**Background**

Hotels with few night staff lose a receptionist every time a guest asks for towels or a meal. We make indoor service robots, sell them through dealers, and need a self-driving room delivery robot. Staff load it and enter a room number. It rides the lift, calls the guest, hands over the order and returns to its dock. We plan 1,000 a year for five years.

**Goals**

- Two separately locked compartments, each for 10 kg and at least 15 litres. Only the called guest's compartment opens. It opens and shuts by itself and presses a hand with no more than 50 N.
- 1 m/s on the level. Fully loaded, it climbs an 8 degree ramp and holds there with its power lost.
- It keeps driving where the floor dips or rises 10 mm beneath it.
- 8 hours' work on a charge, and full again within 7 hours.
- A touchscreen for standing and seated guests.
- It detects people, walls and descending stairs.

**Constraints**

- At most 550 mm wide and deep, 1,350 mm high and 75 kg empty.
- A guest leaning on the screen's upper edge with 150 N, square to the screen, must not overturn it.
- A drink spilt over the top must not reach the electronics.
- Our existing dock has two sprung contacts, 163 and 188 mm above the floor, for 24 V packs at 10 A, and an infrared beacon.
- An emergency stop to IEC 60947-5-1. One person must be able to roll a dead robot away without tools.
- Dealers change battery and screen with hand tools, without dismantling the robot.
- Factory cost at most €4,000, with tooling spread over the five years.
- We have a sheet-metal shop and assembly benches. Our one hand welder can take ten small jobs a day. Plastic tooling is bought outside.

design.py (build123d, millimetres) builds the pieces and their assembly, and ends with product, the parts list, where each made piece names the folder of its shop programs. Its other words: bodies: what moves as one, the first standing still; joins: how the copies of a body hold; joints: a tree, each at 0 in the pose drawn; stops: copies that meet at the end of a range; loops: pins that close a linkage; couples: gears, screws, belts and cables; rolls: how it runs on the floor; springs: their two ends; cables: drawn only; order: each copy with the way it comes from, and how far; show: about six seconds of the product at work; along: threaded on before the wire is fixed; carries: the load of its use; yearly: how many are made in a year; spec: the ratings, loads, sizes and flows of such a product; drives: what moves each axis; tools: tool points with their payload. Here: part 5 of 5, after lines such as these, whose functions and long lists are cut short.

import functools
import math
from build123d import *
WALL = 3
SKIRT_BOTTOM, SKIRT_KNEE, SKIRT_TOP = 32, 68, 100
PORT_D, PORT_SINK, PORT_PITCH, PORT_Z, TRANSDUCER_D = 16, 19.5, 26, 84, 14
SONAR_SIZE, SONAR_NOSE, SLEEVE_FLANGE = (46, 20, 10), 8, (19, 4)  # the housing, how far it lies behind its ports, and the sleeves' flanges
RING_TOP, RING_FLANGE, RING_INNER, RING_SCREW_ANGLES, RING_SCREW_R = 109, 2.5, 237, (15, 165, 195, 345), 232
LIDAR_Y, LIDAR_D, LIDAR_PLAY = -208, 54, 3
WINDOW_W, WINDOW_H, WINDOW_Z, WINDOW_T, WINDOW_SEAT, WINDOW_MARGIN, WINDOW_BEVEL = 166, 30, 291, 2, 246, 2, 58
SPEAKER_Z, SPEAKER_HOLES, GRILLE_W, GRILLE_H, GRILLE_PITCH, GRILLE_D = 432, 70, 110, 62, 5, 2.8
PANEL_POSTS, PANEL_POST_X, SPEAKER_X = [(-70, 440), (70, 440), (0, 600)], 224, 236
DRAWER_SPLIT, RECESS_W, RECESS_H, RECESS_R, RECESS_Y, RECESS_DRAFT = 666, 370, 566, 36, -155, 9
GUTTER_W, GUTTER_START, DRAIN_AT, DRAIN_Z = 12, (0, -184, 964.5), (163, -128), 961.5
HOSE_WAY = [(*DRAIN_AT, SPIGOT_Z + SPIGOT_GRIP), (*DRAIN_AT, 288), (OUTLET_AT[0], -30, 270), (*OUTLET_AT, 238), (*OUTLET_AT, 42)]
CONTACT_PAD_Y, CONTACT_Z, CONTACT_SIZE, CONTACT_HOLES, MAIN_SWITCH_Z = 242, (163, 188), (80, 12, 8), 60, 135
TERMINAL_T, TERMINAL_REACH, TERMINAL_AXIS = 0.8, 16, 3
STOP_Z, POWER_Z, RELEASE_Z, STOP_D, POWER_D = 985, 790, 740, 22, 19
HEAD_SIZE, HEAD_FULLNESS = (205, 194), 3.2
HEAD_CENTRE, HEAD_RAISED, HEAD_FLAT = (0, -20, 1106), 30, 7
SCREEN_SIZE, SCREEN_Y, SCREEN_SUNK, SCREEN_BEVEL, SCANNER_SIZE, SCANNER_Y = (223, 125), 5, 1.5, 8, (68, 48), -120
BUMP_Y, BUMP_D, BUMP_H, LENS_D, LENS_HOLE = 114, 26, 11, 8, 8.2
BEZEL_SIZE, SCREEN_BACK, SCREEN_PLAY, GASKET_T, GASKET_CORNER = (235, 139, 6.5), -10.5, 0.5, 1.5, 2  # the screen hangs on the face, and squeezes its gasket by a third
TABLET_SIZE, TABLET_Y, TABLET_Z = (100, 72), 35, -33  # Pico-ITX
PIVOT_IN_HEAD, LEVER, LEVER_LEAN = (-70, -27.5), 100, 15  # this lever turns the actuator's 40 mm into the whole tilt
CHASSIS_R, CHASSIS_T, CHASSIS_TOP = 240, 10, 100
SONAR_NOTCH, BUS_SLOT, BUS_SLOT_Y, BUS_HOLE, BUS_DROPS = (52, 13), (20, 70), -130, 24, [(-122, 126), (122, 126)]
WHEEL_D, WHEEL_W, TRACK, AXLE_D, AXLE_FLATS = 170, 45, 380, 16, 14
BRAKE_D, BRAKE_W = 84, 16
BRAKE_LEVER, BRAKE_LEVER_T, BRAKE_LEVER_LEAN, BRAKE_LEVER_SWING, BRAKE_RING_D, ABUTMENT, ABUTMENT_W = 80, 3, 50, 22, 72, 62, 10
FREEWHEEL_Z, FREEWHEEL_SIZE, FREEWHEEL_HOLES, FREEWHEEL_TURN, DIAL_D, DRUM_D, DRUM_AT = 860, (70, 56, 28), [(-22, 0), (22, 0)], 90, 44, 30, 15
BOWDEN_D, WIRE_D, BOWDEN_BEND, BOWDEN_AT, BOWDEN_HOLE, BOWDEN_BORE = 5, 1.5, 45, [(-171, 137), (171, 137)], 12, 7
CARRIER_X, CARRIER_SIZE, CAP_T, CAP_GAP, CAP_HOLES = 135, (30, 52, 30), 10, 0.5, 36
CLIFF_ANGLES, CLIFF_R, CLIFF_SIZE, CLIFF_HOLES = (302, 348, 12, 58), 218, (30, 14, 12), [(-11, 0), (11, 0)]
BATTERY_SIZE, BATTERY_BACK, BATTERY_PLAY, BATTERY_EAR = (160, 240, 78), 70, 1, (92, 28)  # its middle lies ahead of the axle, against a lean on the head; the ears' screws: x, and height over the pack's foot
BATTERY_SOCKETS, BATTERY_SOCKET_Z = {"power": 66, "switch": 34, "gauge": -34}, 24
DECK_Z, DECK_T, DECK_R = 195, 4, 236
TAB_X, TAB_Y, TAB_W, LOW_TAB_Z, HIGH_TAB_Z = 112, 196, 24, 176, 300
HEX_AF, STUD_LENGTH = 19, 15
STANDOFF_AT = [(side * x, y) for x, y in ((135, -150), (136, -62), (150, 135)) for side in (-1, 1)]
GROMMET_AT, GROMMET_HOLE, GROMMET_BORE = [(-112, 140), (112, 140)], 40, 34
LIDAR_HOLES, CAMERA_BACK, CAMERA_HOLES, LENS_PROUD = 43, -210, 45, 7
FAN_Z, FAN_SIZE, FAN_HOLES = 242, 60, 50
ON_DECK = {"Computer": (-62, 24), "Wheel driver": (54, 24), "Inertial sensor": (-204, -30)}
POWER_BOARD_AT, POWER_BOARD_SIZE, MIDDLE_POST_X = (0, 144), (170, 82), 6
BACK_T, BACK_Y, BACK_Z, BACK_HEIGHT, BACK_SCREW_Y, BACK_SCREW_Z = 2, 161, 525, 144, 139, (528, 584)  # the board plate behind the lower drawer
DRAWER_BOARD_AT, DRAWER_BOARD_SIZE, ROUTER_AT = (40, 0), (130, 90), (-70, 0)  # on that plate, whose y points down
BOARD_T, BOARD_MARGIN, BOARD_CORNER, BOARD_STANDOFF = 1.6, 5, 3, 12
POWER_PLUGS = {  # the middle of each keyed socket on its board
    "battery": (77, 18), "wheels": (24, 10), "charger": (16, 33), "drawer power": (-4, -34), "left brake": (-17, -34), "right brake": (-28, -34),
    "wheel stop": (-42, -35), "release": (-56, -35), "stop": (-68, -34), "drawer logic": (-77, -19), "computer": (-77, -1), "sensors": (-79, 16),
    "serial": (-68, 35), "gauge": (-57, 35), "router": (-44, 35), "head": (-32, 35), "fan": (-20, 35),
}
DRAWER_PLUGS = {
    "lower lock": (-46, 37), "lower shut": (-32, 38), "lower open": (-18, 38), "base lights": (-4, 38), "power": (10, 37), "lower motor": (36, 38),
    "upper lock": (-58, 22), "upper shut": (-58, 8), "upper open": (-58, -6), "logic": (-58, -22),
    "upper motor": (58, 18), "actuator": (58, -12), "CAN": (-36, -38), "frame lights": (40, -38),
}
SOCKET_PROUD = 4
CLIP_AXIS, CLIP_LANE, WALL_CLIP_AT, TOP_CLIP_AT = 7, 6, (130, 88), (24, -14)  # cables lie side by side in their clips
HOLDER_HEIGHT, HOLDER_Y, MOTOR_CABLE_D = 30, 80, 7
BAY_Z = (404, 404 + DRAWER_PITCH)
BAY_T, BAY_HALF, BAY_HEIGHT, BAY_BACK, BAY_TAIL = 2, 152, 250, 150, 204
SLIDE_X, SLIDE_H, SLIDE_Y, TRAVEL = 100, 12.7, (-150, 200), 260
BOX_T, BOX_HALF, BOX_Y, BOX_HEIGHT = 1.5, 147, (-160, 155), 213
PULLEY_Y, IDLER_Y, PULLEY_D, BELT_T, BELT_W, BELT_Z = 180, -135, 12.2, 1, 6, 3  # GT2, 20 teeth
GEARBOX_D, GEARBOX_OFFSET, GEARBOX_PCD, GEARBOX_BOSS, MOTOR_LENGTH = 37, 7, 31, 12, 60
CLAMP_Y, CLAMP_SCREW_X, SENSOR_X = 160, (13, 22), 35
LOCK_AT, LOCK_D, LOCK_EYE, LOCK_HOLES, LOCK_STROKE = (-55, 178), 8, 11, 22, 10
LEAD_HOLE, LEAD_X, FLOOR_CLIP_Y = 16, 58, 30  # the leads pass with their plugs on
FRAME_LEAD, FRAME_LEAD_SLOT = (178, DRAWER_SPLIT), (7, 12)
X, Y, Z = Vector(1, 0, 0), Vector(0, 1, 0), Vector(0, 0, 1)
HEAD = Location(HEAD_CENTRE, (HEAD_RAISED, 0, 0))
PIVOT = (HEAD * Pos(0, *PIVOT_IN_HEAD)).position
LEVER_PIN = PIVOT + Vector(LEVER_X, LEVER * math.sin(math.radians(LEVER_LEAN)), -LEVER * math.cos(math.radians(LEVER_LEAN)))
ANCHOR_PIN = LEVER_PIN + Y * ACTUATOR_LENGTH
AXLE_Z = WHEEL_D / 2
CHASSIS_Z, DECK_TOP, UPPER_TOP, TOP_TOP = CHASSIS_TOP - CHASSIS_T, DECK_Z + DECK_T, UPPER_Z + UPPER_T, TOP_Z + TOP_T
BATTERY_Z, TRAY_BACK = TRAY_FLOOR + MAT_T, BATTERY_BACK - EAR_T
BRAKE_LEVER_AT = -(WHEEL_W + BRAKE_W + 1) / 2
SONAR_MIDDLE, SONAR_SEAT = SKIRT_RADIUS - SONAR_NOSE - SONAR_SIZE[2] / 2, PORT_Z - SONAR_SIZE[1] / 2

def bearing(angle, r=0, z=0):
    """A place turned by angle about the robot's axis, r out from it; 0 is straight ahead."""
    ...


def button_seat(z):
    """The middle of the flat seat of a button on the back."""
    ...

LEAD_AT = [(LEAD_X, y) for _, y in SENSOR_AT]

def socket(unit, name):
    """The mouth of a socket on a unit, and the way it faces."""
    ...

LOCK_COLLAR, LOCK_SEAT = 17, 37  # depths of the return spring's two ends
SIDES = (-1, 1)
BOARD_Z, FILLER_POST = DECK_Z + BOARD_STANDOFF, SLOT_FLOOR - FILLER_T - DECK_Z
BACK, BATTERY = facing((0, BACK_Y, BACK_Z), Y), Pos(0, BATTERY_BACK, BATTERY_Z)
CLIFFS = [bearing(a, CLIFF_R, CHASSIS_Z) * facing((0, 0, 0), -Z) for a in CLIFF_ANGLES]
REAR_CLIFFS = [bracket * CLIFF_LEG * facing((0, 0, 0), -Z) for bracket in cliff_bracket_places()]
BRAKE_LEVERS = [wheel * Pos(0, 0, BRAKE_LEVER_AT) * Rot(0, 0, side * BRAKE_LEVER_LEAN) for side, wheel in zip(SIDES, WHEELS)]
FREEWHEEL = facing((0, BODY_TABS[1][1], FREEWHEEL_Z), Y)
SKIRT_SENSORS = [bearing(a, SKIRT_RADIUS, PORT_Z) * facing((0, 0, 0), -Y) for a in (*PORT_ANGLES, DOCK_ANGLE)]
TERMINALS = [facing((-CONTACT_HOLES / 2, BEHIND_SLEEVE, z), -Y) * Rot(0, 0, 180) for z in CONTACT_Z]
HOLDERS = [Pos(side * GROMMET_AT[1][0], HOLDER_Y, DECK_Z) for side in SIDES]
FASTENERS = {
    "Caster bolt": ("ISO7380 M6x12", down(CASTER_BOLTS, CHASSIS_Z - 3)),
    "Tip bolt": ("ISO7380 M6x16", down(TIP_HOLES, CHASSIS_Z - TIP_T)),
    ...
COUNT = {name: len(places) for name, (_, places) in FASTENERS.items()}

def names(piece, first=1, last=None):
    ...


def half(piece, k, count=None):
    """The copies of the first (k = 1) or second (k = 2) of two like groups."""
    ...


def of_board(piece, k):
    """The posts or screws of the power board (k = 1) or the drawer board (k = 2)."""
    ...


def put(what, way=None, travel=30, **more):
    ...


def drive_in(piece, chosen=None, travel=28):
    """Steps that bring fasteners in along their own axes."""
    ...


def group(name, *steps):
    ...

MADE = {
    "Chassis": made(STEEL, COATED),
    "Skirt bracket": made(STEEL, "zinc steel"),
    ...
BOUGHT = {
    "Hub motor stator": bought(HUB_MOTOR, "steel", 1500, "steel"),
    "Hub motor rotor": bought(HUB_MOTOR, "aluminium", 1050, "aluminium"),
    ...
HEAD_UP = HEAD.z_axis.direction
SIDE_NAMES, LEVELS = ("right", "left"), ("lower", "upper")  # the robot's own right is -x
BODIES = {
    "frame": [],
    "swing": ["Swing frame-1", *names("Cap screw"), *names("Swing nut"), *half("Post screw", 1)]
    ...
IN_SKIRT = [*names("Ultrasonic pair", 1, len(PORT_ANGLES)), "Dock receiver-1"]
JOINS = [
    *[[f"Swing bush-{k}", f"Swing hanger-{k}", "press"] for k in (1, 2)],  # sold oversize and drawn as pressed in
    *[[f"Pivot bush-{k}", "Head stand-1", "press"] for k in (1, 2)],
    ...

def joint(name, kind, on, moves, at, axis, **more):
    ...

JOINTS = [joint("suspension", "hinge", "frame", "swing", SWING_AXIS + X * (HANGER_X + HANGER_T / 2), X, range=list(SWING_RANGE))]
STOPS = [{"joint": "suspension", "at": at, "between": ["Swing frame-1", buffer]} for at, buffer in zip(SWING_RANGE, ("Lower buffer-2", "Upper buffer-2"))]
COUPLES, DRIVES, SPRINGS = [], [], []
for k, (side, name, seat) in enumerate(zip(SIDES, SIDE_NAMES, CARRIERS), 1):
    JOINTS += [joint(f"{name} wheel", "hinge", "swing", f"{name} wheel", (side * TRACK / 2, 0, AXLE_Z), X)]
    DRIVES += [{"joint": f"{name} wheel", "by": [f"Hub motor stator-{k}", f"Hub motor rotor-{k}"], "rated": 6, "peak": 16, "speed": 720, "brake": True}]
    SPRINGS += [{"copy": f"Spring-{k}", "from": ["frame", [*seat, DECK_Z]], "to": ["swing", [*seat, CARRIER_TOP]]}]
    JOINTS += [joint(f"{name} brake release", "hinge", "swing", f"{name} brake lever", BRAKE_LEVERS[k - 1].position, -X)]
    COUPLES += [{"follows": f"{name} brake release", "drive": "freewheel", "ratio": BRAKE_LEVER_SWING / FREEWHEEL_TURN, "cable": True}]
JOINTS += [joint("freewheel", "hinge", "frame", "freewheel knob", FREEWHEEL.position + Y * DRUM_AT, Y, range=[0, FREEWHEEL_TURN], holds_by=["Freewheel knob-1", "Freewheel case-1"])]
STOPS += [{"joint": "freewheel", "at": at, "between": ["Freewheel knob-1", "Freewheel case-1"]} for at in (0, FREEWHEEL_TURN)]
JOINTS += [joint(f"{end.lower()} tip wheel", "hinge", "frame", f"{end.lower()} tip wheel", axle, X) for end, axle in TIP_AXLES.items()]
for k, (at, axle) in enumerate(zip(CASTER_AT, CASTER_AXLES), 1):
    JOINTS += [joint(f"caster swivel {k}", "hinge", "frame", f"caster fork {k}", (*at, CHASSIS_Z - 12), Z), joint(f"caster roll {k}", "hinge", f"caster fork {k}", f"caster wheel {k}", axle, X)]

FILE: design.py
for k, (floor, level) in enumerate(zip(BAY_Z, LEVELS), 1):
    JOINTS += [
        joint(f"{level} lock", "slide", "frame", f"{level} bolt", (*LOCK_AT, floor - 10), -Z, range=[0, LOCK_STROKE]),
        joint(f"{level} drawer", "slide", "frame", f"{level} drawer", (SLIDE_X, 0, floor + 9), -Y, range=[0, TRAVEL], after={f"{level} lock": LOCK_STROKE}),
        joint(f"{level} pulley", "hinge", "frame", f"{level} pulley", (0, PULLEY_Y, floor - 6), Z),
        joint(f"{level} idler", "hinge", "frame", f"{level} idler", (0, IDLER_Y, floor + 6), Z),
    ]
    STOPS += [{"joint": f"{level} drawer", "at": at, "between": [f"Slide rail-{2 * k}", f"Slide channel-{2 * k}"]} for at in (0, TRAVEL)]
    STOPS += [{"joint": f"{level} lock", "at": at, "between": [f"Lock bolt-{k}", f"Lock solenoid-{k}"]} for at in (0, LOCK_STROKE)]
    SPRINGS += [{"copy": f"Lock spring-{k}", "from": ["frame", [*LOCK_AT, floor - BAY_T - LOCK_SEAT]], "to": [f"{level} bolt", [*LOCK_AT, floor - BAY_T - LOCK_COLLAR]]}]
    COUPLES += [  # the pulley drives, and the clamp rides on the belt's straight run; 40 mm a turn is stated from the drawer's side
        {"follows": f"{level} pulley", "drive": f"{level} drawer", "ratio": -9, "between": [f"Pulley-{k}", f"Belt clamp-{k}"], "belt": f"Belt-{k}"},
        {"follows": f"{level} idler", "drive": f"{level} pulley", "between": [f"Idler-{k}", f"Pulley-{k}"], "belt": f"Belt-{k}"},
    ]
    DRIVES += [
        {"joint": f"{level} drawer", "by": [f"Drawer motor-{k}", f"Motor shaft-{k}"], "rated": 39, "peak": 42, "speed": 100},  # the peak is the current limit
        {"joint": f"{level} lock", "by": [f"Lock solenoid-{k}", f"Lock bolt-{k}"], "rated": 8, "peak": 15, "speed": 100},
    ]
JOINTS += [
    joint("head tilt", "hinge", "frame", "head", PIVOT, X, range=[HEAD_FLAT - HEAD_RAISED, 0]),
    joint("actuator swing", "hinge", "frame", "actuator case", ANCHOR_PIN, X),
    joint("actuator stroke", "slide", "actuator case", "actuator rod", ANCHOR_PIN - Y * 100, -Y),  # its own end switches and stops end the tilt; they are left undrawn
]
DRIVES += [{"joint": "head tilt", "by": ["Actuator case-1", "Actuator rod-1"], "rated": 8, "peak": 8, "speed": 10}]  # at the current limit

# Supply rails
#   24 V battery:  lithium pack 45 Ah with its own protection, which the main switch wakes; charged from the dock at 10 A through diodes D1, D2 and fuse F3 (15 A).
#                  A shift draws 3.2 A for the logic and, on the move half the time, 0.9 A for the drives and 0.5 A for the brakes: 37 Ah in 8 h, back in 5.5 h
#   24 V drives:   fuse F1 (25 A) and relays K1 and K2 (30 A) in series, each on one NC contact of the stop button, which so cuts wheels, drawers, locks and head.
#                  K2 holds itself, and closes only once K3 has charged the rail through 10 ohm: releasing the button starts nothing, and both contacts are read back
#   24 V brakes:   0.9 A from the stop button's second contact through K4, which the wheel driver switches; with K4 off, the release button feeds them from the logic
#                  With no supply at all, the freewheel knob lifts them by cable; its contact lies in series with the stop button's first, so that nothing drives meanwhile
#   24 V logic:    fuse F2 (5 A, 3.2 A drawn) feeds the computer (25 W with its USB sensors), the drawer board and three converters:
#                  12 V 2 A for the head (21 W), 12 V 2 A for router and fan (6 W), 5 V 2 A for the sensor bus (1.4 W)
#   drawer board:  makes its own 12 V 2 A for the lights, 5 V 0.5 A for encoders and end sensors, and 3.3 V; its motors and locks hang on the drives' rail through F4 (5 A)
# Consumers
#   hub motors, 6 A rated, 16 A peak: wheel driver (2 x 15 A, 30 A peak), phases 1.5 mm2 with Hall and encoder leads in one 7 mm cable through the axle;
#                                  the driver's enable input is wired to the stop button's second contact
#   drawer motors, actuator:       one DRV8871 each on the drawer board, limited to 0.36 A and 0.43 A against pinching; encoders to its microcontroller, 4 mm six-core cables
#   lock solenoids, LED strips:    low-side MOSFETs for a 2.5 V gate on the drawer board, 3 mm two-core leads; the head's strip hangs on the Android board
#   end sensors:                   inputs of the drawer board, 3 mm three-core leads
#   lidar, depth camera, inertial: USB ports of the computer; ultrasonic, cliff and dock sensors and the pack's gauge share one RS-485 bus, with 5 V from the power board
#   screen, scanner, head camera, presence sensor, speakers: ports of the Android board, which the router links to the computer
#   stop button:                   K1 and K2, 4 mm four-core cable, with a 3 mm loop to the freewheel control; power button: input of the computer; release button, fan: power board
#   dock voltage, relay read-back: inputs of the drawer board, which also starts K3, in its 5 mm six-core logic cable
# Plugs: XT, VH and Micro-Fit carry 24 V, XH 12 V and the motors, PH 5 V and data; those that would harm each other differ in family or in pins


def on(body, *points):
    return [(body, Vector(p)) for p in points]


def of_head(*points):
    return on("head", *[(HEAD * Pos(p)).position for p in points])


def cable(d, finish, *route, bend=0):
    """A cable along straight runs, with its corners bent to four diameters, or to bend, where there is room. A plain point lies on the frame."""
    bodies, points = zip(*[stop if isinstance(stop, tuple) and isinstance(stop[0], str) else ("frame", Vector(stop)) for stop in route])
    runs = [b - a for a, b in zip(points, points[1:])]
    wanted = [0] + [(bend or 4 * d) * math.tan(math.radians(a.get_angle(b)) / 2) for a, b in zip(runs, runs[1:])] + [0]
    share = [min(1, (run.length - 0.5) / (a + b or 1)) for run, a, b in zip(runs, wanted, wanted[1:])]
    through = [(bodies[0], points[0], runs[0])]
    for k in range(1, len(runs)):
        reach = wanted[k] * min(share[k - 1], share[k])
        through += [(bodies[k], points[k] - runs[k - 1].normalized() * reach, runs[k - 1]), (bodies[k], points[k] + runs[k].normalized() * reach, runs[k])]
    through += [(bodies[-1], points[-1], runs[-1])]
    return {"d": d, "finish": finish, "through": [[body, [round(v, 2) for v in point], [round(v, 4) for v in way.normalized()]] for body, point, way in through]}


def power_plug(name, z):
    """From a socket of the power board straight up to z."""
    foot = Vector(POWER_BOARD_AT) + Vector(POWER_PLUGS[name])
    return [foot + Z * (BOARD_Z + BOARD_T), foot + Z * z]


def drawer_plug(name, y):
    """From a socket of the drawer board straight back to y."""
    foot = (BACK * Pos(*DRAWER_BOARD_AT, BOARD_STANDOFF + BOARD_T) * Pos(*DRAWER_PLUGS[name])).position
    return [foot, Vector(foot.X, y, foot.Z)]


def unit_plug(unit, name, out, z=None):
    """Into a unit's socket from out before it, where the cable comes up or down from z."""
    place = Pos(*ON_DECK[unit], DECK_TOP) if unit in ON_DECK else BACK * Pos(*ROUTER_AT, BACK_T)
    mouth, way = socket(unit, name)
    mouth, corner = [(place * Pos(mouth + way * reach)).position for reach in (0, out)]
    return [Vector(corner.X, corner.Y, z)] * bool(z) + [corner, mouth]


def battery_plug(name, y):
    """From a socket of the pack straight back to y."""
    return [Vector(BATTERY_SOCKETS[name], back, BATTERY_Z + BATTERY_SOCKET_Z) for back in (BATTERY_BACK + SOCKET_PROUD, y)]


def riser(x, y, *heights):
    return [(x, y, z) for z in heights]


def lane(side, k, *heights):
    """Up the outside of the bays behind a rear upright, through the clips; k counts from the middle lane."""
    return riser(side * LANE_X, WALL_CLIP_AT[0] + k * CLIP_LANE, *heights)


def into_head(x):
    """Along the top plate, and up through the collar's neck behind the pivot bar, to the Android board's row of sockets."""
    return [*riser(x, PIVOT.Y + 24, HEAD_LEVEL, PIVOT.Z - 60), *of_head((x, PIVOT_IN_HEAD[0] + 22, HEAD_SOCKETS[1]), (x, *HEAD_SOCKETS))]


def sonar_port(angle, side, out=0):
    """A socket on the flank of an ultrasonic sensor, or a point out before it."""
    return (bearing(angle, SONAR_MIDDLE - 2, PORT_Z) * Pos(side * (SONAR_SIZE[0] / 2 + out), 0)).position


def sonar_back(angle, along, out=0):
    """A socket in the back of an ultrasonic sensor, or a point out before it."""
    return (bearing(angle, SONAR_MIDDLE - SONAR_SIZE[2] / 2 - out, UNDERFLOOR) * Pos(along, 0)).position

def cliff_port(sensor, side, out=0, across=0):
    """A socket on the flank of a cliff sensor, or a point out before it."""
    return (sensor * Pos(side * (CLIFF_SIZE[0] / 2 + out), across, CHASSIS_Z - UNDERFLOOR)).position


def rear_cliff_plug(side, across, out):
    """From one of the two sockets on a rear cliff sensor's outer flank."""
    return [cliff_port(REAR_CLIFFS[side > 0], -side, reach, across) for reach in (0, out)]


def bowden_cable(side, name):
    """The sheath from the freewheel control down through both decks to a brake's abutment, and in it the wire from the knob's drum to the brake's lever."""
    drum, abutment = (FREEWHEEL * Pos(0, side * DRUM_D / 2, DRUM_AT)).position, Vector(side * (TRACK / 2 + BRAKE_LEVER_AT), 0, AXLE_Z + ABUTMENT)
    tip, stop = (BRAKE_LEVERS[side > 0] * Pos(side * 6, BRAKE_LEVER)).position, Y * ABUTMENT_W / 2
    sheath = [*[drum + X * side * out for out in (FREEWHEEL_SIZE[0] / 2, 105)], *riser(*BOWDEN_AT[side > 0], drum.Z, abutment.Z), *on("swing", abutment + Y * 60, abutment + stop)]
    wire = [*on("freewheel knob", drum), *sheath[1:-1], *on("swing", abutment - 2 * stop), *on(f"{name} brake lever", tip)]
    return [cable(BOWDEN_D, POWER, *sheath, bend=BOWDEN_BEND), cable(WIRE_D, "stainless steel", *wire, bend=BOWDEN_BEND)]


def wheel_cables(side, name, top):
    """The motor's cable and the brake's lead: up in runs that flex with the suspension, back under the lidar deck, and through its grommet up to top."""
    x, z, (gx, gy) = side * (AXLE_END - 23), DECK_Z - HOLDER_HEIGHT, GROMMET_AT[side > 0]
    axle = on("swing", (side * (TRACK / 2 - 16), 0, AXLE_Z), (x, 0, AXLE_Z))
    brake = on("swing", *[Vector(side * (TRACK / 2 + BRAKE_LEVER_AT - 4), 0, AXLE_Z) + (Y + Z).normalized() * r for r in (BRAKE_D / 2, BRAKE_D / 2 + 26)])
    return [cable(MOTOR_CABLE_D, POWER, *axle, (x, 0, z), (gx, HOLDER_Y - 25, z), *riser(gx, gy, z, top), *unit_plug("Wheel driver", f"{name} motor", 66, top)),
            cable(4, POWER, *brake, *riser(gx + side * 7, gy - 9, z - 8, top - 24), *power_plug(f"{name} brake", top - 24)[::-1])]


def level_cables(k, lock, shut, opened, motor):
    """The four cables of one drawer; each argument is the y at which it turns behind its plug, and its way on to the bay."""
    floor, level = BAY_Z[k], LEVELS[k]
    sensors = [[*riser(*at, floor - 16, floor + 6), (SENSOR_X + 5, at[1], floor + 6)] for at in LEAD_AT]
    ends = [[(LOCK_AT[0], y, floor - 18) for y in (lock[0], LOCK_AT[1] + 10)], *sensors, [(0, y, floor + 2 - MOTOR_LENGTH) for y in (224, PULLEY_Y + GEARBOX_OFFSET + GEARBOX_D / 2 - 2)]]
    return [cable(4 if name == "motor" else 3, POWER if name in ("lock", "motor") else SIGNAL, *drawer_plug(f"{level} {name}", y), *way, *end)
            for name, (y, *way), end in zip(("lock", "shut", "open", "motor"), (lock, shut, opened, motor), ends)]


def button_lead(z):
    return [button_seat(z) - Y * 30, button_seat(z) - Y * 52]


POWER, SIGNAL, RED, NETWORK = "black rubber", "grey rubber", "red rubber", "blue rubber"
AXLE_END, CRIMPS = CARRIER_X - CARRIER_SIZE[0] / 2 - 2, [(place * Pos(TERMINAL_REACH, 0, TERMINAL_AXIS)).position for place in TERMINALS]
HEAD_LEVEL, HEAD_SOCKETS, TABLET_BACK = TOP_TOP + CLIP_AXIS, (TABLET_Y - TABLET_SIZE[1] / 2, TABLET_Z + 4), (TABLET_Y + TABLET_SIZE[1] / 2, TABLET_Z + 1)
UNDERFLOOR, OVERFLOOR, UNDER_BAR, LANE_X = CHASSIS_Z - 9, CHASSIS_TOP + 2, PIVOT_IN_HEAD[1] - HEX_AF / 2 - 3.5, BAY_HALF + BAY_T + CLIP_AXIS
STOP_END = button_seat(STOP_Z) - Y * (WALL + 40)

CABLES = [
    # Supply
    cable(7, RED, *battery_plug("power", 226), (BATTERY_SOCKETS["power"], 226, 284), *power_plug("battery", 284)[::-1]),
    cable(3, SIGNAL, *battery_plug("gauge", 214), *riser(-44, 204, 190, 248), *power_plug("gauge", 248)[::-1]),
    cable(3, POWER, *[(0, y, MAIN_SWITCH_Z) for y in (CONTACT_PAD_Y - 17.1, 212)], *battery_plug("switch", 212)[::-1]),
    *[cable(3.5, finish, end, (x, end.Y, end.Z), *riser(x, 210, end.Z, top), (x, 160, top), *[p + X * pin for p in power_plug("charger", top)[::-1]])
      for finish, end, x, top, pin in ((RED, CRIMPS[1], -59, 256, 2.5), (POWER, CRIMPS[0], -65, 262, -2.5))],
    cable(6, RED, *power_plug("wheels", 268), *unit_plug("Wheel driver", "power", 56, 268)),
    cable(3, RED, *power_plug("wheel stop", 270), *unit_plug("Wheel driver", "stop", 40, 270)),
    cable(5, RED, *power_plug("drawer power", 296), *riser(76, 210, 296, 430), *drawer_plug("power", 210)[::-1]),
    cable(5, POWER, *power_plug("drawer logic", 300), *riser(-32, 220, 300, 440), *drawer_plug("logic", 220)[::-1]),
    cable(4, POWER, *power_plug("computer", 268), *unit_plug("Computer", "power", 46, 268)),
    cable(3, POWER, *power_plug("router", 290), *riser(-106, 150, 290, 350), *unit_plug("Router", "power", 44, 380)),
    cable(2.5, POWER, *power_plug("fan", 236), (-48, 186, 236), (-48, TAB_Y + 8, 262), (-FAN_SIZE / 2, TAB_Y + 8, 262)),
    cable(4, POWER, *power_plug("head", 286), *riser(110, 131, 286, 348), *lane(1, -1, 348, HEAD_LEVEL), (22, 152, HEAD_LEVEL), *into_head(22)),
    cable(4, RED, *power_plug("stop", 304), *riser(104, 141, 304, 364), *lane(1, 0, 364, STOP_Z), STOP_END - Y * 20, STOP_END),
    cable(3, RED, *[STOP_END + Vector(x, 20, 0) for x in (15, 66)], *[(FREEWHEEL * Pos(x, -22, 6)).position for x in (66, FREEWHEEL_SIZE[0] / 2)]),
    cable(4, POWER, *power_plug("release", 280), *riser(-106, 131, 280, 352), *lane(-1, 0, 352, RELEASE_Z), (-LANE_X, 176, RELEASE_Z), *button_lead(RELEASE_Z)[::-1]),
    # Wheels
    *wheel_cables(-1, "right", 312), *wheel_cables(1, "left", 278), *bowden_cable(-1, "right"), *bowden_cable(1, "left"),
    # Data
    cable(4, SIGNAL, *unit_plug("Computer", "CAN", 46, 284)[::-1], *unit_plug("Wheel driver", "CAN in", 46, 284)),
    cable(4, SIGNAL, *unit_plug("Wheel driver", "CAN out", 52, 292)[::-1], *riser(118, 147, 292, 356), *riser(142, 184, 384, 510), *drawer_plug("CAN", 200)[::-1]),
    cable(3, SIGNAL, *power_plug("serial", 274), *unit_plug("Computer", "serial", 46, 274)),
    cable(5, NETWORK, *unit_plug("Computer", "network", 52, 296)[::-1], *riser(-119, 146, 296, 360), *unit_plug("Router", "computer", 52, 400)),
    cable(5, NETWORK, *unit_plug("Router", "head", 52, 610)[::-1], *lane(-1, 1, 660, HEAD_LEVEL), (-22, 152, HEAD_LEVEL), *into_head(-22)),
    cable(4, POWER, *button_lead(POWER_Z), (-LANE_X, 176, POWER_Z), *lane(-1, 2, POWER_Z, 372), *riser(-119, 135, 348, 262), *unit_plug("Computer", "button", 46, 262)),
    cable(3.5, SIGNAL, *[(x, y, DECK_TOP + 8) for x, y in ((0, LIDAR_Y + 28), (0, -140), (-172, -90), (-172, -50))], *unit_plug("Computer", "lidar", 46)),
    cable(4, SIGNAL, (-44, CAMERA_BACK, WINDOW_Z), (-44, -70, WINDOW_Z), *unit_plug("Computer", "camera", 46, WINDOW_Z)),
    cable(3.5, SIGNAL, *unit_plug("Inertial sensor", "USB", 40)[::-1], *unit_plug("Computer", "inertial", 44)),
    # The sensor bus, from one sensor to the next
    cable(4, SIGNAL, *power_plug("sensors", 242), *riser(-112, 151, 242, 178), (-152, 176, 166), *rear_cliff_plug(-1, 3.5, 16)[::-1]),
    *[cable(4, SIGNAL, *rear_cliff_plug(side, -3.5, 18), *riser(*drop, 118, PORT_Z), sonar_port(a, -side, 24), sonar_port(a, -side)) for side, drop, a in zip(SIDES, BUS_DROPS, (210, 150))],
    *[cable(4, SIGNAL, sonar_port(a, 1), sonar_port(a, 1, 18), sonar_port(a + 30, -1, 18), sonar_port(a + 30, -1)) for a in (150, 180, 300, 330, 0, 30)],
    cable(4, SIGNAL, *rear_cliff_plug(1, 3.5, 20), (126, 140, 134), (116, 104, 122), (80, 70, OVERFLOOR), (0, 20, OVERFLOOR),
          (0, BUS_SLOT_Y + 25, OVERFLOOR), (0, BUS_SLOT_Y - 25, UNDERFLOOR), sonar_back(0, 0)),
    *[cable(3, SIGNAL, sonar_back(a, side * 6), sonar_back(a, side * 6, 14), cliff_port(sensor, -side, 16), cliff_port(sensor, -side)) for sensor, a, side in zip(CLIFFS, (330, 330, 30, 30), 2 * SIDES)],
    # Drawers, head actuator and lights
    *level_cables(0, [214, (LOCK_AT[0], 214, 430)], [214, (28, 214, 440), (28, 214, 388)], [209, (40, 209, 440), (40, 209, 394), (40, 130, 394), (LEAD_X, -60, 388)], [224, (0, 224, 420)]),
    *level_cables(1, [212, (LOCK_AT[0], 212, 590)], [206, (LEAD_X, 206, 600), (LEAD_X, 206, 656)],
                  [200, (38, 200, 600), (38, 200, 652), (38, 130, 652), *[(LEAD_X, FLOOR_CLIP_Y + y, BAY_Z[1] - BAY_T - CLIP_AXIS) for y in (40, -40)], (LEAD_X, -60, 656)], [216, (0, 224, 580)]),
    cable(4, POWER, *drawer_plug("actuator", 204), (LANE_X, 176, 606), *lane(1, -2, 650, ANCHOR_PIN.Z + 8), *on("actuator case", *[ANCHOR_PIN + Vector(26, y, 8) for y in (6, -16)])),
    cable(3, POWER, *drawer_plug("frame lights", 204), (146, 182, 640), *[(FRAME_LEAD[0], y, FRAME_LEAD[1]) for y in (150, RECESS_Y)]),
    cable(3, POWER, *drawer_plug("base lights", 202), *riser(88, 207, 430, 250), *riser(176, 166, 215, SKIRT_TOP + RING_FLANGE + 1.5)),
    # Head and speakers
    *[cable(2.5, POWER, *[(side * x, 14, SPEAKER_Z) for x in (SPEAKER_X - 32, 188)], (side * 188, 14, TOP_TOP + 5), (side * 34, 14, TOP_TOP + 5), (side * 34, -4, HEAD_LEVEL), *into_head(side * 34)) for side in SIDES],
    cable(1, "white plastic", *of_head(*[(23, y, z) for y, z in ((12, TABLET_Z + BOARD_T), (12, -27.5), (84, -27.5), (84, -20), (12, -20), (12, SCREEN_BACK))])),  # its loop lets the face lift off
    cable(2.5, SIGNAL, *of_head((8, SCANNER_Y + 8, -22), (8, SCANNER_Y + 8, UNDER_BAR), (8, -52, UNDER_BAR), (8, -28, HEAD_SOCKETS[1]), (8, *HEAD_SOCKETS))),
    cable(2.5, SIGNAL, *of_head((0, BUMP_Y, -7), (0, BUMP_Y, TABLET_Z + 1), (0, *TABLET_BACK))),
    cable(2, SIGNAL, *of_head((0, 12 - HEAD_SIZE[1], -16), (0, 20 - HEAD_SIZE[1], -16), (-8, -150, UNDER_BAR), (-8, -52, UNDER_BAR), (-8, -28, HEAD_SOCKETS[1]), (-8, *HEAD_SOCKETS))),
    *[cable(1.5, finish, *of_head((x, HEAD_SIZE[1] - 11.3, -7.6), (x, 160, -7.6), (x, 140, TABLET_BACK[1]), (x, *TABLET_BACK))) for finish, x in ((RED, 15), (POWER, 17))],
]


def wheel_steps(k):
    return [
        put(f"Axle cap-{k}", Z), put([f"Hub motor stator-{k}", f"Hub motor rotor-{k}", f"Hub motor brake-{k}", f"Brake lever-{k}", f"Tyre-{k}"], Z, 40), put(f"Wheel carrier-{k}", Z),
        *drive_in("Cap screw", half("Cap screw", k), 40), put(f"Guide post-{k}", Z), *drive_in("Post screw", [f"Post screw-{k}"]),
    ]


def swing_steps(k, side):
    return [
        group(f"hanger {k}", put(f"Swing hanger-{k}"), put(f"Swing bush-{k}", X * -side, 12)), put(f"@hanger {k}", -Z, 60),
        put(f"Swing screw-{k}", X * side, 26), *drive_in("Swing nut", [f"Swing nut-{k}"], 12), *drive_in("Hanger bolt", half("Hanger bolt", k)),
        group(f"buffer {k}", put(f"Buffer screw-{k}"), put(f"Buffer washer-{k}", Z, 70), put(f"Lower buffer-{k}", Z, 70)), put(f"Upper buffer-{k}", Y, 80), put(f"@buffer {k}", -Z, 70),
    ]


def tip_steps(k, end):
    return [
        put(f"{end} tip bracket-1", -Z, 70), *drive_in("Tip bolt", half("Tip bolt", k)),
        put(f"{end} tip wheel-1", -Z, 50), put(f"Tip screw-{k}", -X, 36), *drive_in("Tip nut", [f"Tip nut-{k}"], 12),
    ]


def rear_cliff_steps(k):
    return [
        group(f"rear cliff {k}",
              put(f"Cliff bracket-{k}"), put(f"Cliff sensor-{len(CLIFFS) + k}", REAR_CLIFFS[k - 1].z_axis.direction), *drive_in("Rear cliff screw", half("Rear cliff screw", k))),
        put(f"@rear cliff {k}", Z, 60), *drive_in("Cliff bracket screw", half("Cliff bracket screw", k)),
    ]


def bay_steps(k):
    return [
        group(f"bay {k}",
              put(f"Bay-{k}"), *drive_in("Frame nut", half("Frame nut", k), 8),
              *drive_in(("Back nut", "Crossbar nut")[k - 1], travel=8), put(half("Lead bush", k, 4), Z), *[put("Cable clip-7", -Z)] * (k - 1),
              *[put(f"Cable clip-{2 * k - 1 + n}", X * side) for n, side in enumerate(SIDES)], put(f"Hose holder-{k}", X),
              *[put([f"Slide channel-{n}", f"Slide rail-{n}"], Z) for n in (2 * k - 1, 2 * k)], *drive_in("Slide screw", half("Slide screw", k)),
              put(half("End sensor", k, 4), Z), *drive_in("Sensor screw", half("Sensor screw", k)),
              put([f"Drawer motor-{k}", f"Motor shaft-{k}"], -Z), *drive_in("Motor screw", half("Motor screw", k)),
              put([f"Lock solenoid-{k}", f"Lock bolt-{k}", f"Lock spring-{k}"], -Z), *drive_in("Lock screw", half("Lock screw", k)),
              put(f"Pulley-{k}", Z), *drive_in("Pulley screw", [f"Pulley screw-{k}"]),
              put([f"Idler stud-{k}", f"Idler-{k}"], Z), *drive_in("Idler nut", [f"Idler nut-{k}"]),
              put(f"Belt-{k}", in_place="wound"), put(f"Belt clamp-{k}", Z),  # the closed belt is slipped on with the motor pushed forward
              put(f"Drawer tie-{k}", Z), *drive_in("Tie screw", half("Tie screw", k)), *drive_in("Clamp screw", half("Clamp screw", k))),
        put(half("Bay nut", k, COUNT["Bay bolt"]), Z, 520), put(f"@bay {k}", Z, 620), *drive_in("Bay bolt", half("Bay bolt", k)),
    ]


def panel_steps(k, side):
    return [
        group(f"panel {k}",
              put(f"Side panel-{k}"), *drive_in("Panel insert", half("Panel insert", k), 12), put(f"Speaker-{k}", X * -side),
              *drive_in("Speaker screw", half("Speaker screw", k)), put(half("Panel spacer", k, 6), X * -side)),
        put(f"@panel {k}", X * side, 110), *drive_in("Panel screw", half("Panel screw", k)),
    ]


def box_steps(k):
    """The box goes in while its bay is still open above."""
    return [
        group(f"box {k}", put(f"Drawer box-{k}"), put(half("Drawer end", k, 4), Z, 220)), put(f"@box {k}", Z, 520),
        *drive_in("Rail seal", half("Rail seal", k)), *drive_in("Rail screw", half("Rail screw", k)),
    ]


def front_steps(k):
    """The front is screwed on from inside the box, with the drawer pulled open."""
    steps, there = [put(f"Drawer front-{k}", -Y, 100)], [copy for copy in BODIES[f"{LEVELS[k - 1]} drawer"] if not copy.startswith("Front")]
    for piece in ("Front washer", "Front screw"):
        steps += [put(half(piece, k), path=[[0, 28 - TRAVEL, 0], [0, 0, BOX_HEIGHT]], aside={copy: [0, -TRAVEL, 0] for copy in there})]
        there += half(piece, k)
    return steps


# Service
#   base rear off (4 screws):  fuses, power board, fan, rear cliff sensors and the three units; the battery slides out by its handle after 2 more screws;
#                              4 more free the base front, which draws forward off lidar and depth camera
#   body rear off (4 screws):  drawer board, router, belt tension, locks and actuator; with its bolt pulled, a dead drawer opens by hand
#   drawer open (4 screws):    the box lifts out to be washed, and bares belt, slides and end sensors
#   from below:                casters, anti-tip wheels and front cliff sensors; with the rear tip bracket and the skirt off, the sensors in the skirt, the swing frame and both wheels
#   face off (2 screws):       lifted at its rear edge, it leaves its two hooks and brings the screen along; under it lie the Android board and the 2 screws that hold the head on its bar
#   dead robot (no tool):      a quarter turn of the freewheel knob lifts both brakes, and it rolls by the pull above the knob
ORDER = [
    put("Chassis-1"),
    put(names("Standoff", 1, len(STANDOFF_AT)), Z), *drive_in("Standoff screw"),
    put(names("Cliff sensor", 1, len(CLIFFS)), -Z), *drive_in("Cliff screw"), put(names("Skirt bracket", 1, 4), -Z), *drive_in("Bracket screw"),
    group("swing", put("Swing frame-1"), *wheel_steps(1), *wheel_steps(2)), put("@swing", -Z, 180), *swing_steps(1, -1), *swing_steps(2, 1),
    group("skirt",
          put("Skirt-1"), *[put(what, -place.z_axis.direction, 20) for k, (sensor, place) in enumerate(zip(IN_SKIRT, SKIRT_SENSORS), 1) for what in (names("Sensor sleeve", 2 * k - 1, 2 * k), sensor)],
          *drive_in("Sonar screw")),
    put("@skirt", -Z, 110), *drive_in("Skirt screw"), *tip_steps(1, "Front"), *tip_steps(2, "Rear"),
    *[put([f"Caster plate-{k}", f"Caster fork-{k}", f"Caster wheel-{k}"], -Z, 70) for k in range(1, 5)], *drive_in("Caster bolt", travel=14),
    group("ring", put("Base light ring-1"), put("Base LED strip-1", Z)), put("@ring", Z, 110), *drive_in("Ring screw"),
    *rear_cliff_steps(1), *rear_cliff_steps(2),
    put(names("Spring", 1, 2), Z, 100),
    group("lidar deck",
          put("Lidar deck-1"), put(of_board("Board standoff", 1) + names("Filler standoff"), -Z, 26), put([*half("Grommet", 1, 4), *half("Bowden grommet", 1, 4), "Hose grommet-1"], Z),
          put([*names("Cable holder", 1, len(HOLDERS)), "Battery pad-1"], -Z),
          put(half("Guide post", 2, 4), -Z), *drive_in("Post screw", half("Post screw", 2)), put(names("Pillar", 1, 2), Z), *drive_in("Pillar nut"),
          group("tray", put("Battery tray-1"), *drive_in("Tray nut", travel=8), put("Battery mat-1", Z, 90)), put("@tray", -Z), *drive_in("Tray screw"),
          put("Fan-1", Y), *drive_in("Fan bolt"), *drive_in("Fan nut"),
          put("Lidar-1", Z), *drive_in("Lidar screw"), put("Slot filler-1", Z), *drive_in("Filler screw"), put([f"{unit}-1" for unit in ON_DECK], Z), *drive_in("Unit screw"),
          put("Power board-1", Z), *drive_in("Board screw", of_board("Board screw", 1))),
    put("@lidar deck", Z, 100), *drive_in("Deck screw"), put(names("Pillar", 3, 4), Z),
    group("upper deck",
          put("Upper deck-1"), put([*half("Grommet", 2, 4), *half("Bowden grommet", 2, 4), "Hose grommet-2"], Z), put("Depth camera-1", -Y), *drive_in("Camera screw"),
          put(names("Upright", 1, 4), Z), *drive_in("Upright screw", half("Upright screw", 1))),
    put("@upper deck", Z, 70), *drive_in("Pillar screw"),
    put("Waist trim-1", Z, 620), *drive_in("Trim screw"),
    group("base front", put("Base front-1"), put("Camera window-1", -Y), put(names("Aperture glass", 1, 3), -Y)),
    put("@base front", -Y, 270), *drive_in("Base front screw"),
    *bay_steps(1),
    group("boards",
          put("Board plate-1"), put(of_board("Board standoff", 2), -Y, 16), *drive_in("Router nut", travel=8),
          put(["Drawer board-1", "Router-1"], Y), *drive_in("Board screw", of_board("Board screw", 2)), *drive_in("Router screw")),
    put("@boards", Y, 50), *drive_in("Back screw"),
    *panel_steps(1, -1), *panel_steps(2, 1), *box_steps(1), *bay_steps(2), *box_steps(2),
    group("top",
          put("Top plate-1"), *drive_in("Tab nut", travel=8), put([*names("Cable clip", 5, 6), "Hose grommet-3"], Z),
          put(["Freewheel case-1", "Freewheel knob-1"], Y), *drive_in("Freewheel screw"),
          group("stand", put("Head stand-1"), put("Pivot bush-1", X), put("Pivot bush-2", -X)), put(["@stand"], Z), put("Actuator anchor-1", Z), *drive_in("Stand bolt"), *drive_in("Stand nut"),
          put("Pivot bar-1", Z), put(names("Pivot shim", 1, 2), Z), put("Pivot screw-1", -X), put("Pivot screw-2", X),
          put(names("Short spacer", 1, 2) + names("Long spacer", 1, 2), Z), *drive_in("Spacer screw"),
          put(["Actuator case-1", "Actuator rod-1"], Z), put("Clevis pin-2", -X, 20), put("Pin clip-2", Y, 12)),
    put("@top", Z, 60), *drive_in("Upright screw", half("Upright screw", 2)),
    put("Drain hose-1", in_place="threaded"), put("Hose clip-1", Z), put("Collar-1", Z, 110), *drive_in("Collar seal"), *drive_in("Collar screw"),
    group("head",
          put("Head shell-1"), put("Glow ring-1", -HEAD_UP), put("Presence sensor-1", HEAD_UP), put("Android board-1", HEAD_UP, 40), *drive_in("Tablet screw"),
          group("yoke", put("Head yoke-1"), put("Head plate-1", HEAD_UP), *drive_in("Yoke bolt"), *drive_in("Yoke nut", travel=14)),
          put("@yoke", Z, 150), *drive_in("Plate screw")),
    put("@head", Z, 140), *drive_in("Bar screw"), put("Clevis pin-1", -X, 20), put("Pin clip-1", Z, 12),
    put("Head light rim-1", HEAD_UP), *drive_in("Rim screw"), put("Head LED strip-1", HEAD_UP),
    group("face",
          put("Head face-1"), *drive_in("Face insert", travel=12), put(["Code scanner-1", "Head camera-1", "Screen gasket-1"], -HEAD_UP), put("Touchscreen-1", -HEAD_UP), *drive_in("Screen screw")),
    put("@face", HEAD_UP, 40), *drive_in("Face screw", travel=40),
    put("Body front-1", -Y, 270), put("Frame LED strip-1", -Y, 110), put("Light frame-1", -Y, 110), put(names("Frame sleeve", 1, COUNT["Frame screw"]), -Y), *drive_in("Frame screw"),
    *drive_in("Crossbar washer"), *drive_in("Crossbar screw"),
    *front_steps(1), *front_steps(2),
    put("Battery-1", Y, 320), *drive_in("Battery screw"),
    group("base rear",
          put("Base rear-1"), put(names("Charge contact", 1, 2), Y), *drive_in("Contact screw"), put(names("Contact sleeve", 1, 4), -Y), put(names("Ring terminal", 1, 2), -Y),
          *drive_in("Contact nut"), put("Main switch-1", Y)),
    put("@base rear", Y, 260), *drive_in("Base rear screw"),
    group("body rear", put("Body rear-1"), put(["Stop button-1", "Power button-1", "Release button-1", "Pocket pull-1"], Y, 40), put(["Stop contacts-1", *names("Button nut", 1, 2)], -Y, 40)),
    put("@body rear", Y, 260), *drive_in("Body rear screw", travel=60),
]

PAYLOAD = 10  # kg in each drawer

product = {
    "name": "Hotel room delivery robot",
    "yearly": 1000,
    "pieces": {
        **{name: {"folder": name.lower().replace(" ", "_"), **piece} for name, piece in MADE.items()},
        **BOUGHT,
        **{name: {"bought": size, **({"finish": "blackened steel"} if name in ("Skirt screw", "Collar screw") else {})} for name, (size, _) in FASTENERS.items()},
    },
    "bodies": BODIES,
    "joins": JOINS,
    "joints": JOINTS,
    "stops": STOPS,
    "loops": [{"between": ["actuator rod", "head"], "at": list(LEVER_PIN), "axis": list(X)}],
    "couples": COUPLES,
    "springs": SPRINGS,
    "drives": DRIVES,
    "rolls": {"along": [0, -1, 0], "wheels": [[f"{side} wheel", f"Tyre-{k}"] for k, side in enumerate(SIDE_NAMES, 1)] + [[f"caster roll {k}", f"Caster wheel-{k}"] for k in range(1, 5)]},
    "tools": [{"on": f"Drawer box-{k}", "at": [0, 0, floor + 100], "payload_kg": PAYLOAD} for k, floor in enumerate(BAY_Z, 1)],
    "carries": [{"on": [f"Drawer box-{k}"], "newtons": 10 * PAYLOAD} for k in (1, 2)],
    "cables": CABLES,
    "order": ORDER,
    "show": [
        {"move": {"head tilt": HEAD_FLAT - HEAD_RAISED}, "seconds": 0.6},
        {"move": {"roll": 500}, "seconds": 1.3},
        {"move": {"head tilt": 0, "lower lock": LOCK_STROKE}, "light": True, "seconds": 0.8},
        {"move": {"lower drawer": TRAVEL}, "seconds": 1},
        {"move": {"lower drawer": 0}, "seconds": 0.8},
        {"move": {"lower lock": 0, "upper lock": LOCK_STROKE}, "seconds": 0.2},  # a drawer is unlocked only while the other is shut
        {"move": {"upper drawer": TRAVEL}, "seconds": 1},
        {"move": {"upper drawer": 0}, "seconds": 0.8},
        {"move": {"upper lock": 0}, "seconds": 0.2},
        {"move": {"roll": 0}, "seconds": 1.2},
    ],
    "spec": {
        "size": [500, 500, 1200], "grams": 60000, "volts": 24, "run_hours": 8,
        "loads": [{"on": "Head face-1", "newtons": 150, "way": list(-HEAD_UP), "at": list((HEAD * Pos(0, HEAD_SIZE[1] - 5)).position)}],  # a guest leans on the head
        "flows": [{"of": "water", "in": [*DRAIN_AT, DRAIN_Z - 2], "out": list(Vector(HOSE_WAY[-1]) + Z * 2), "bore": 6}],  # a drink spilt over the head
    },
}
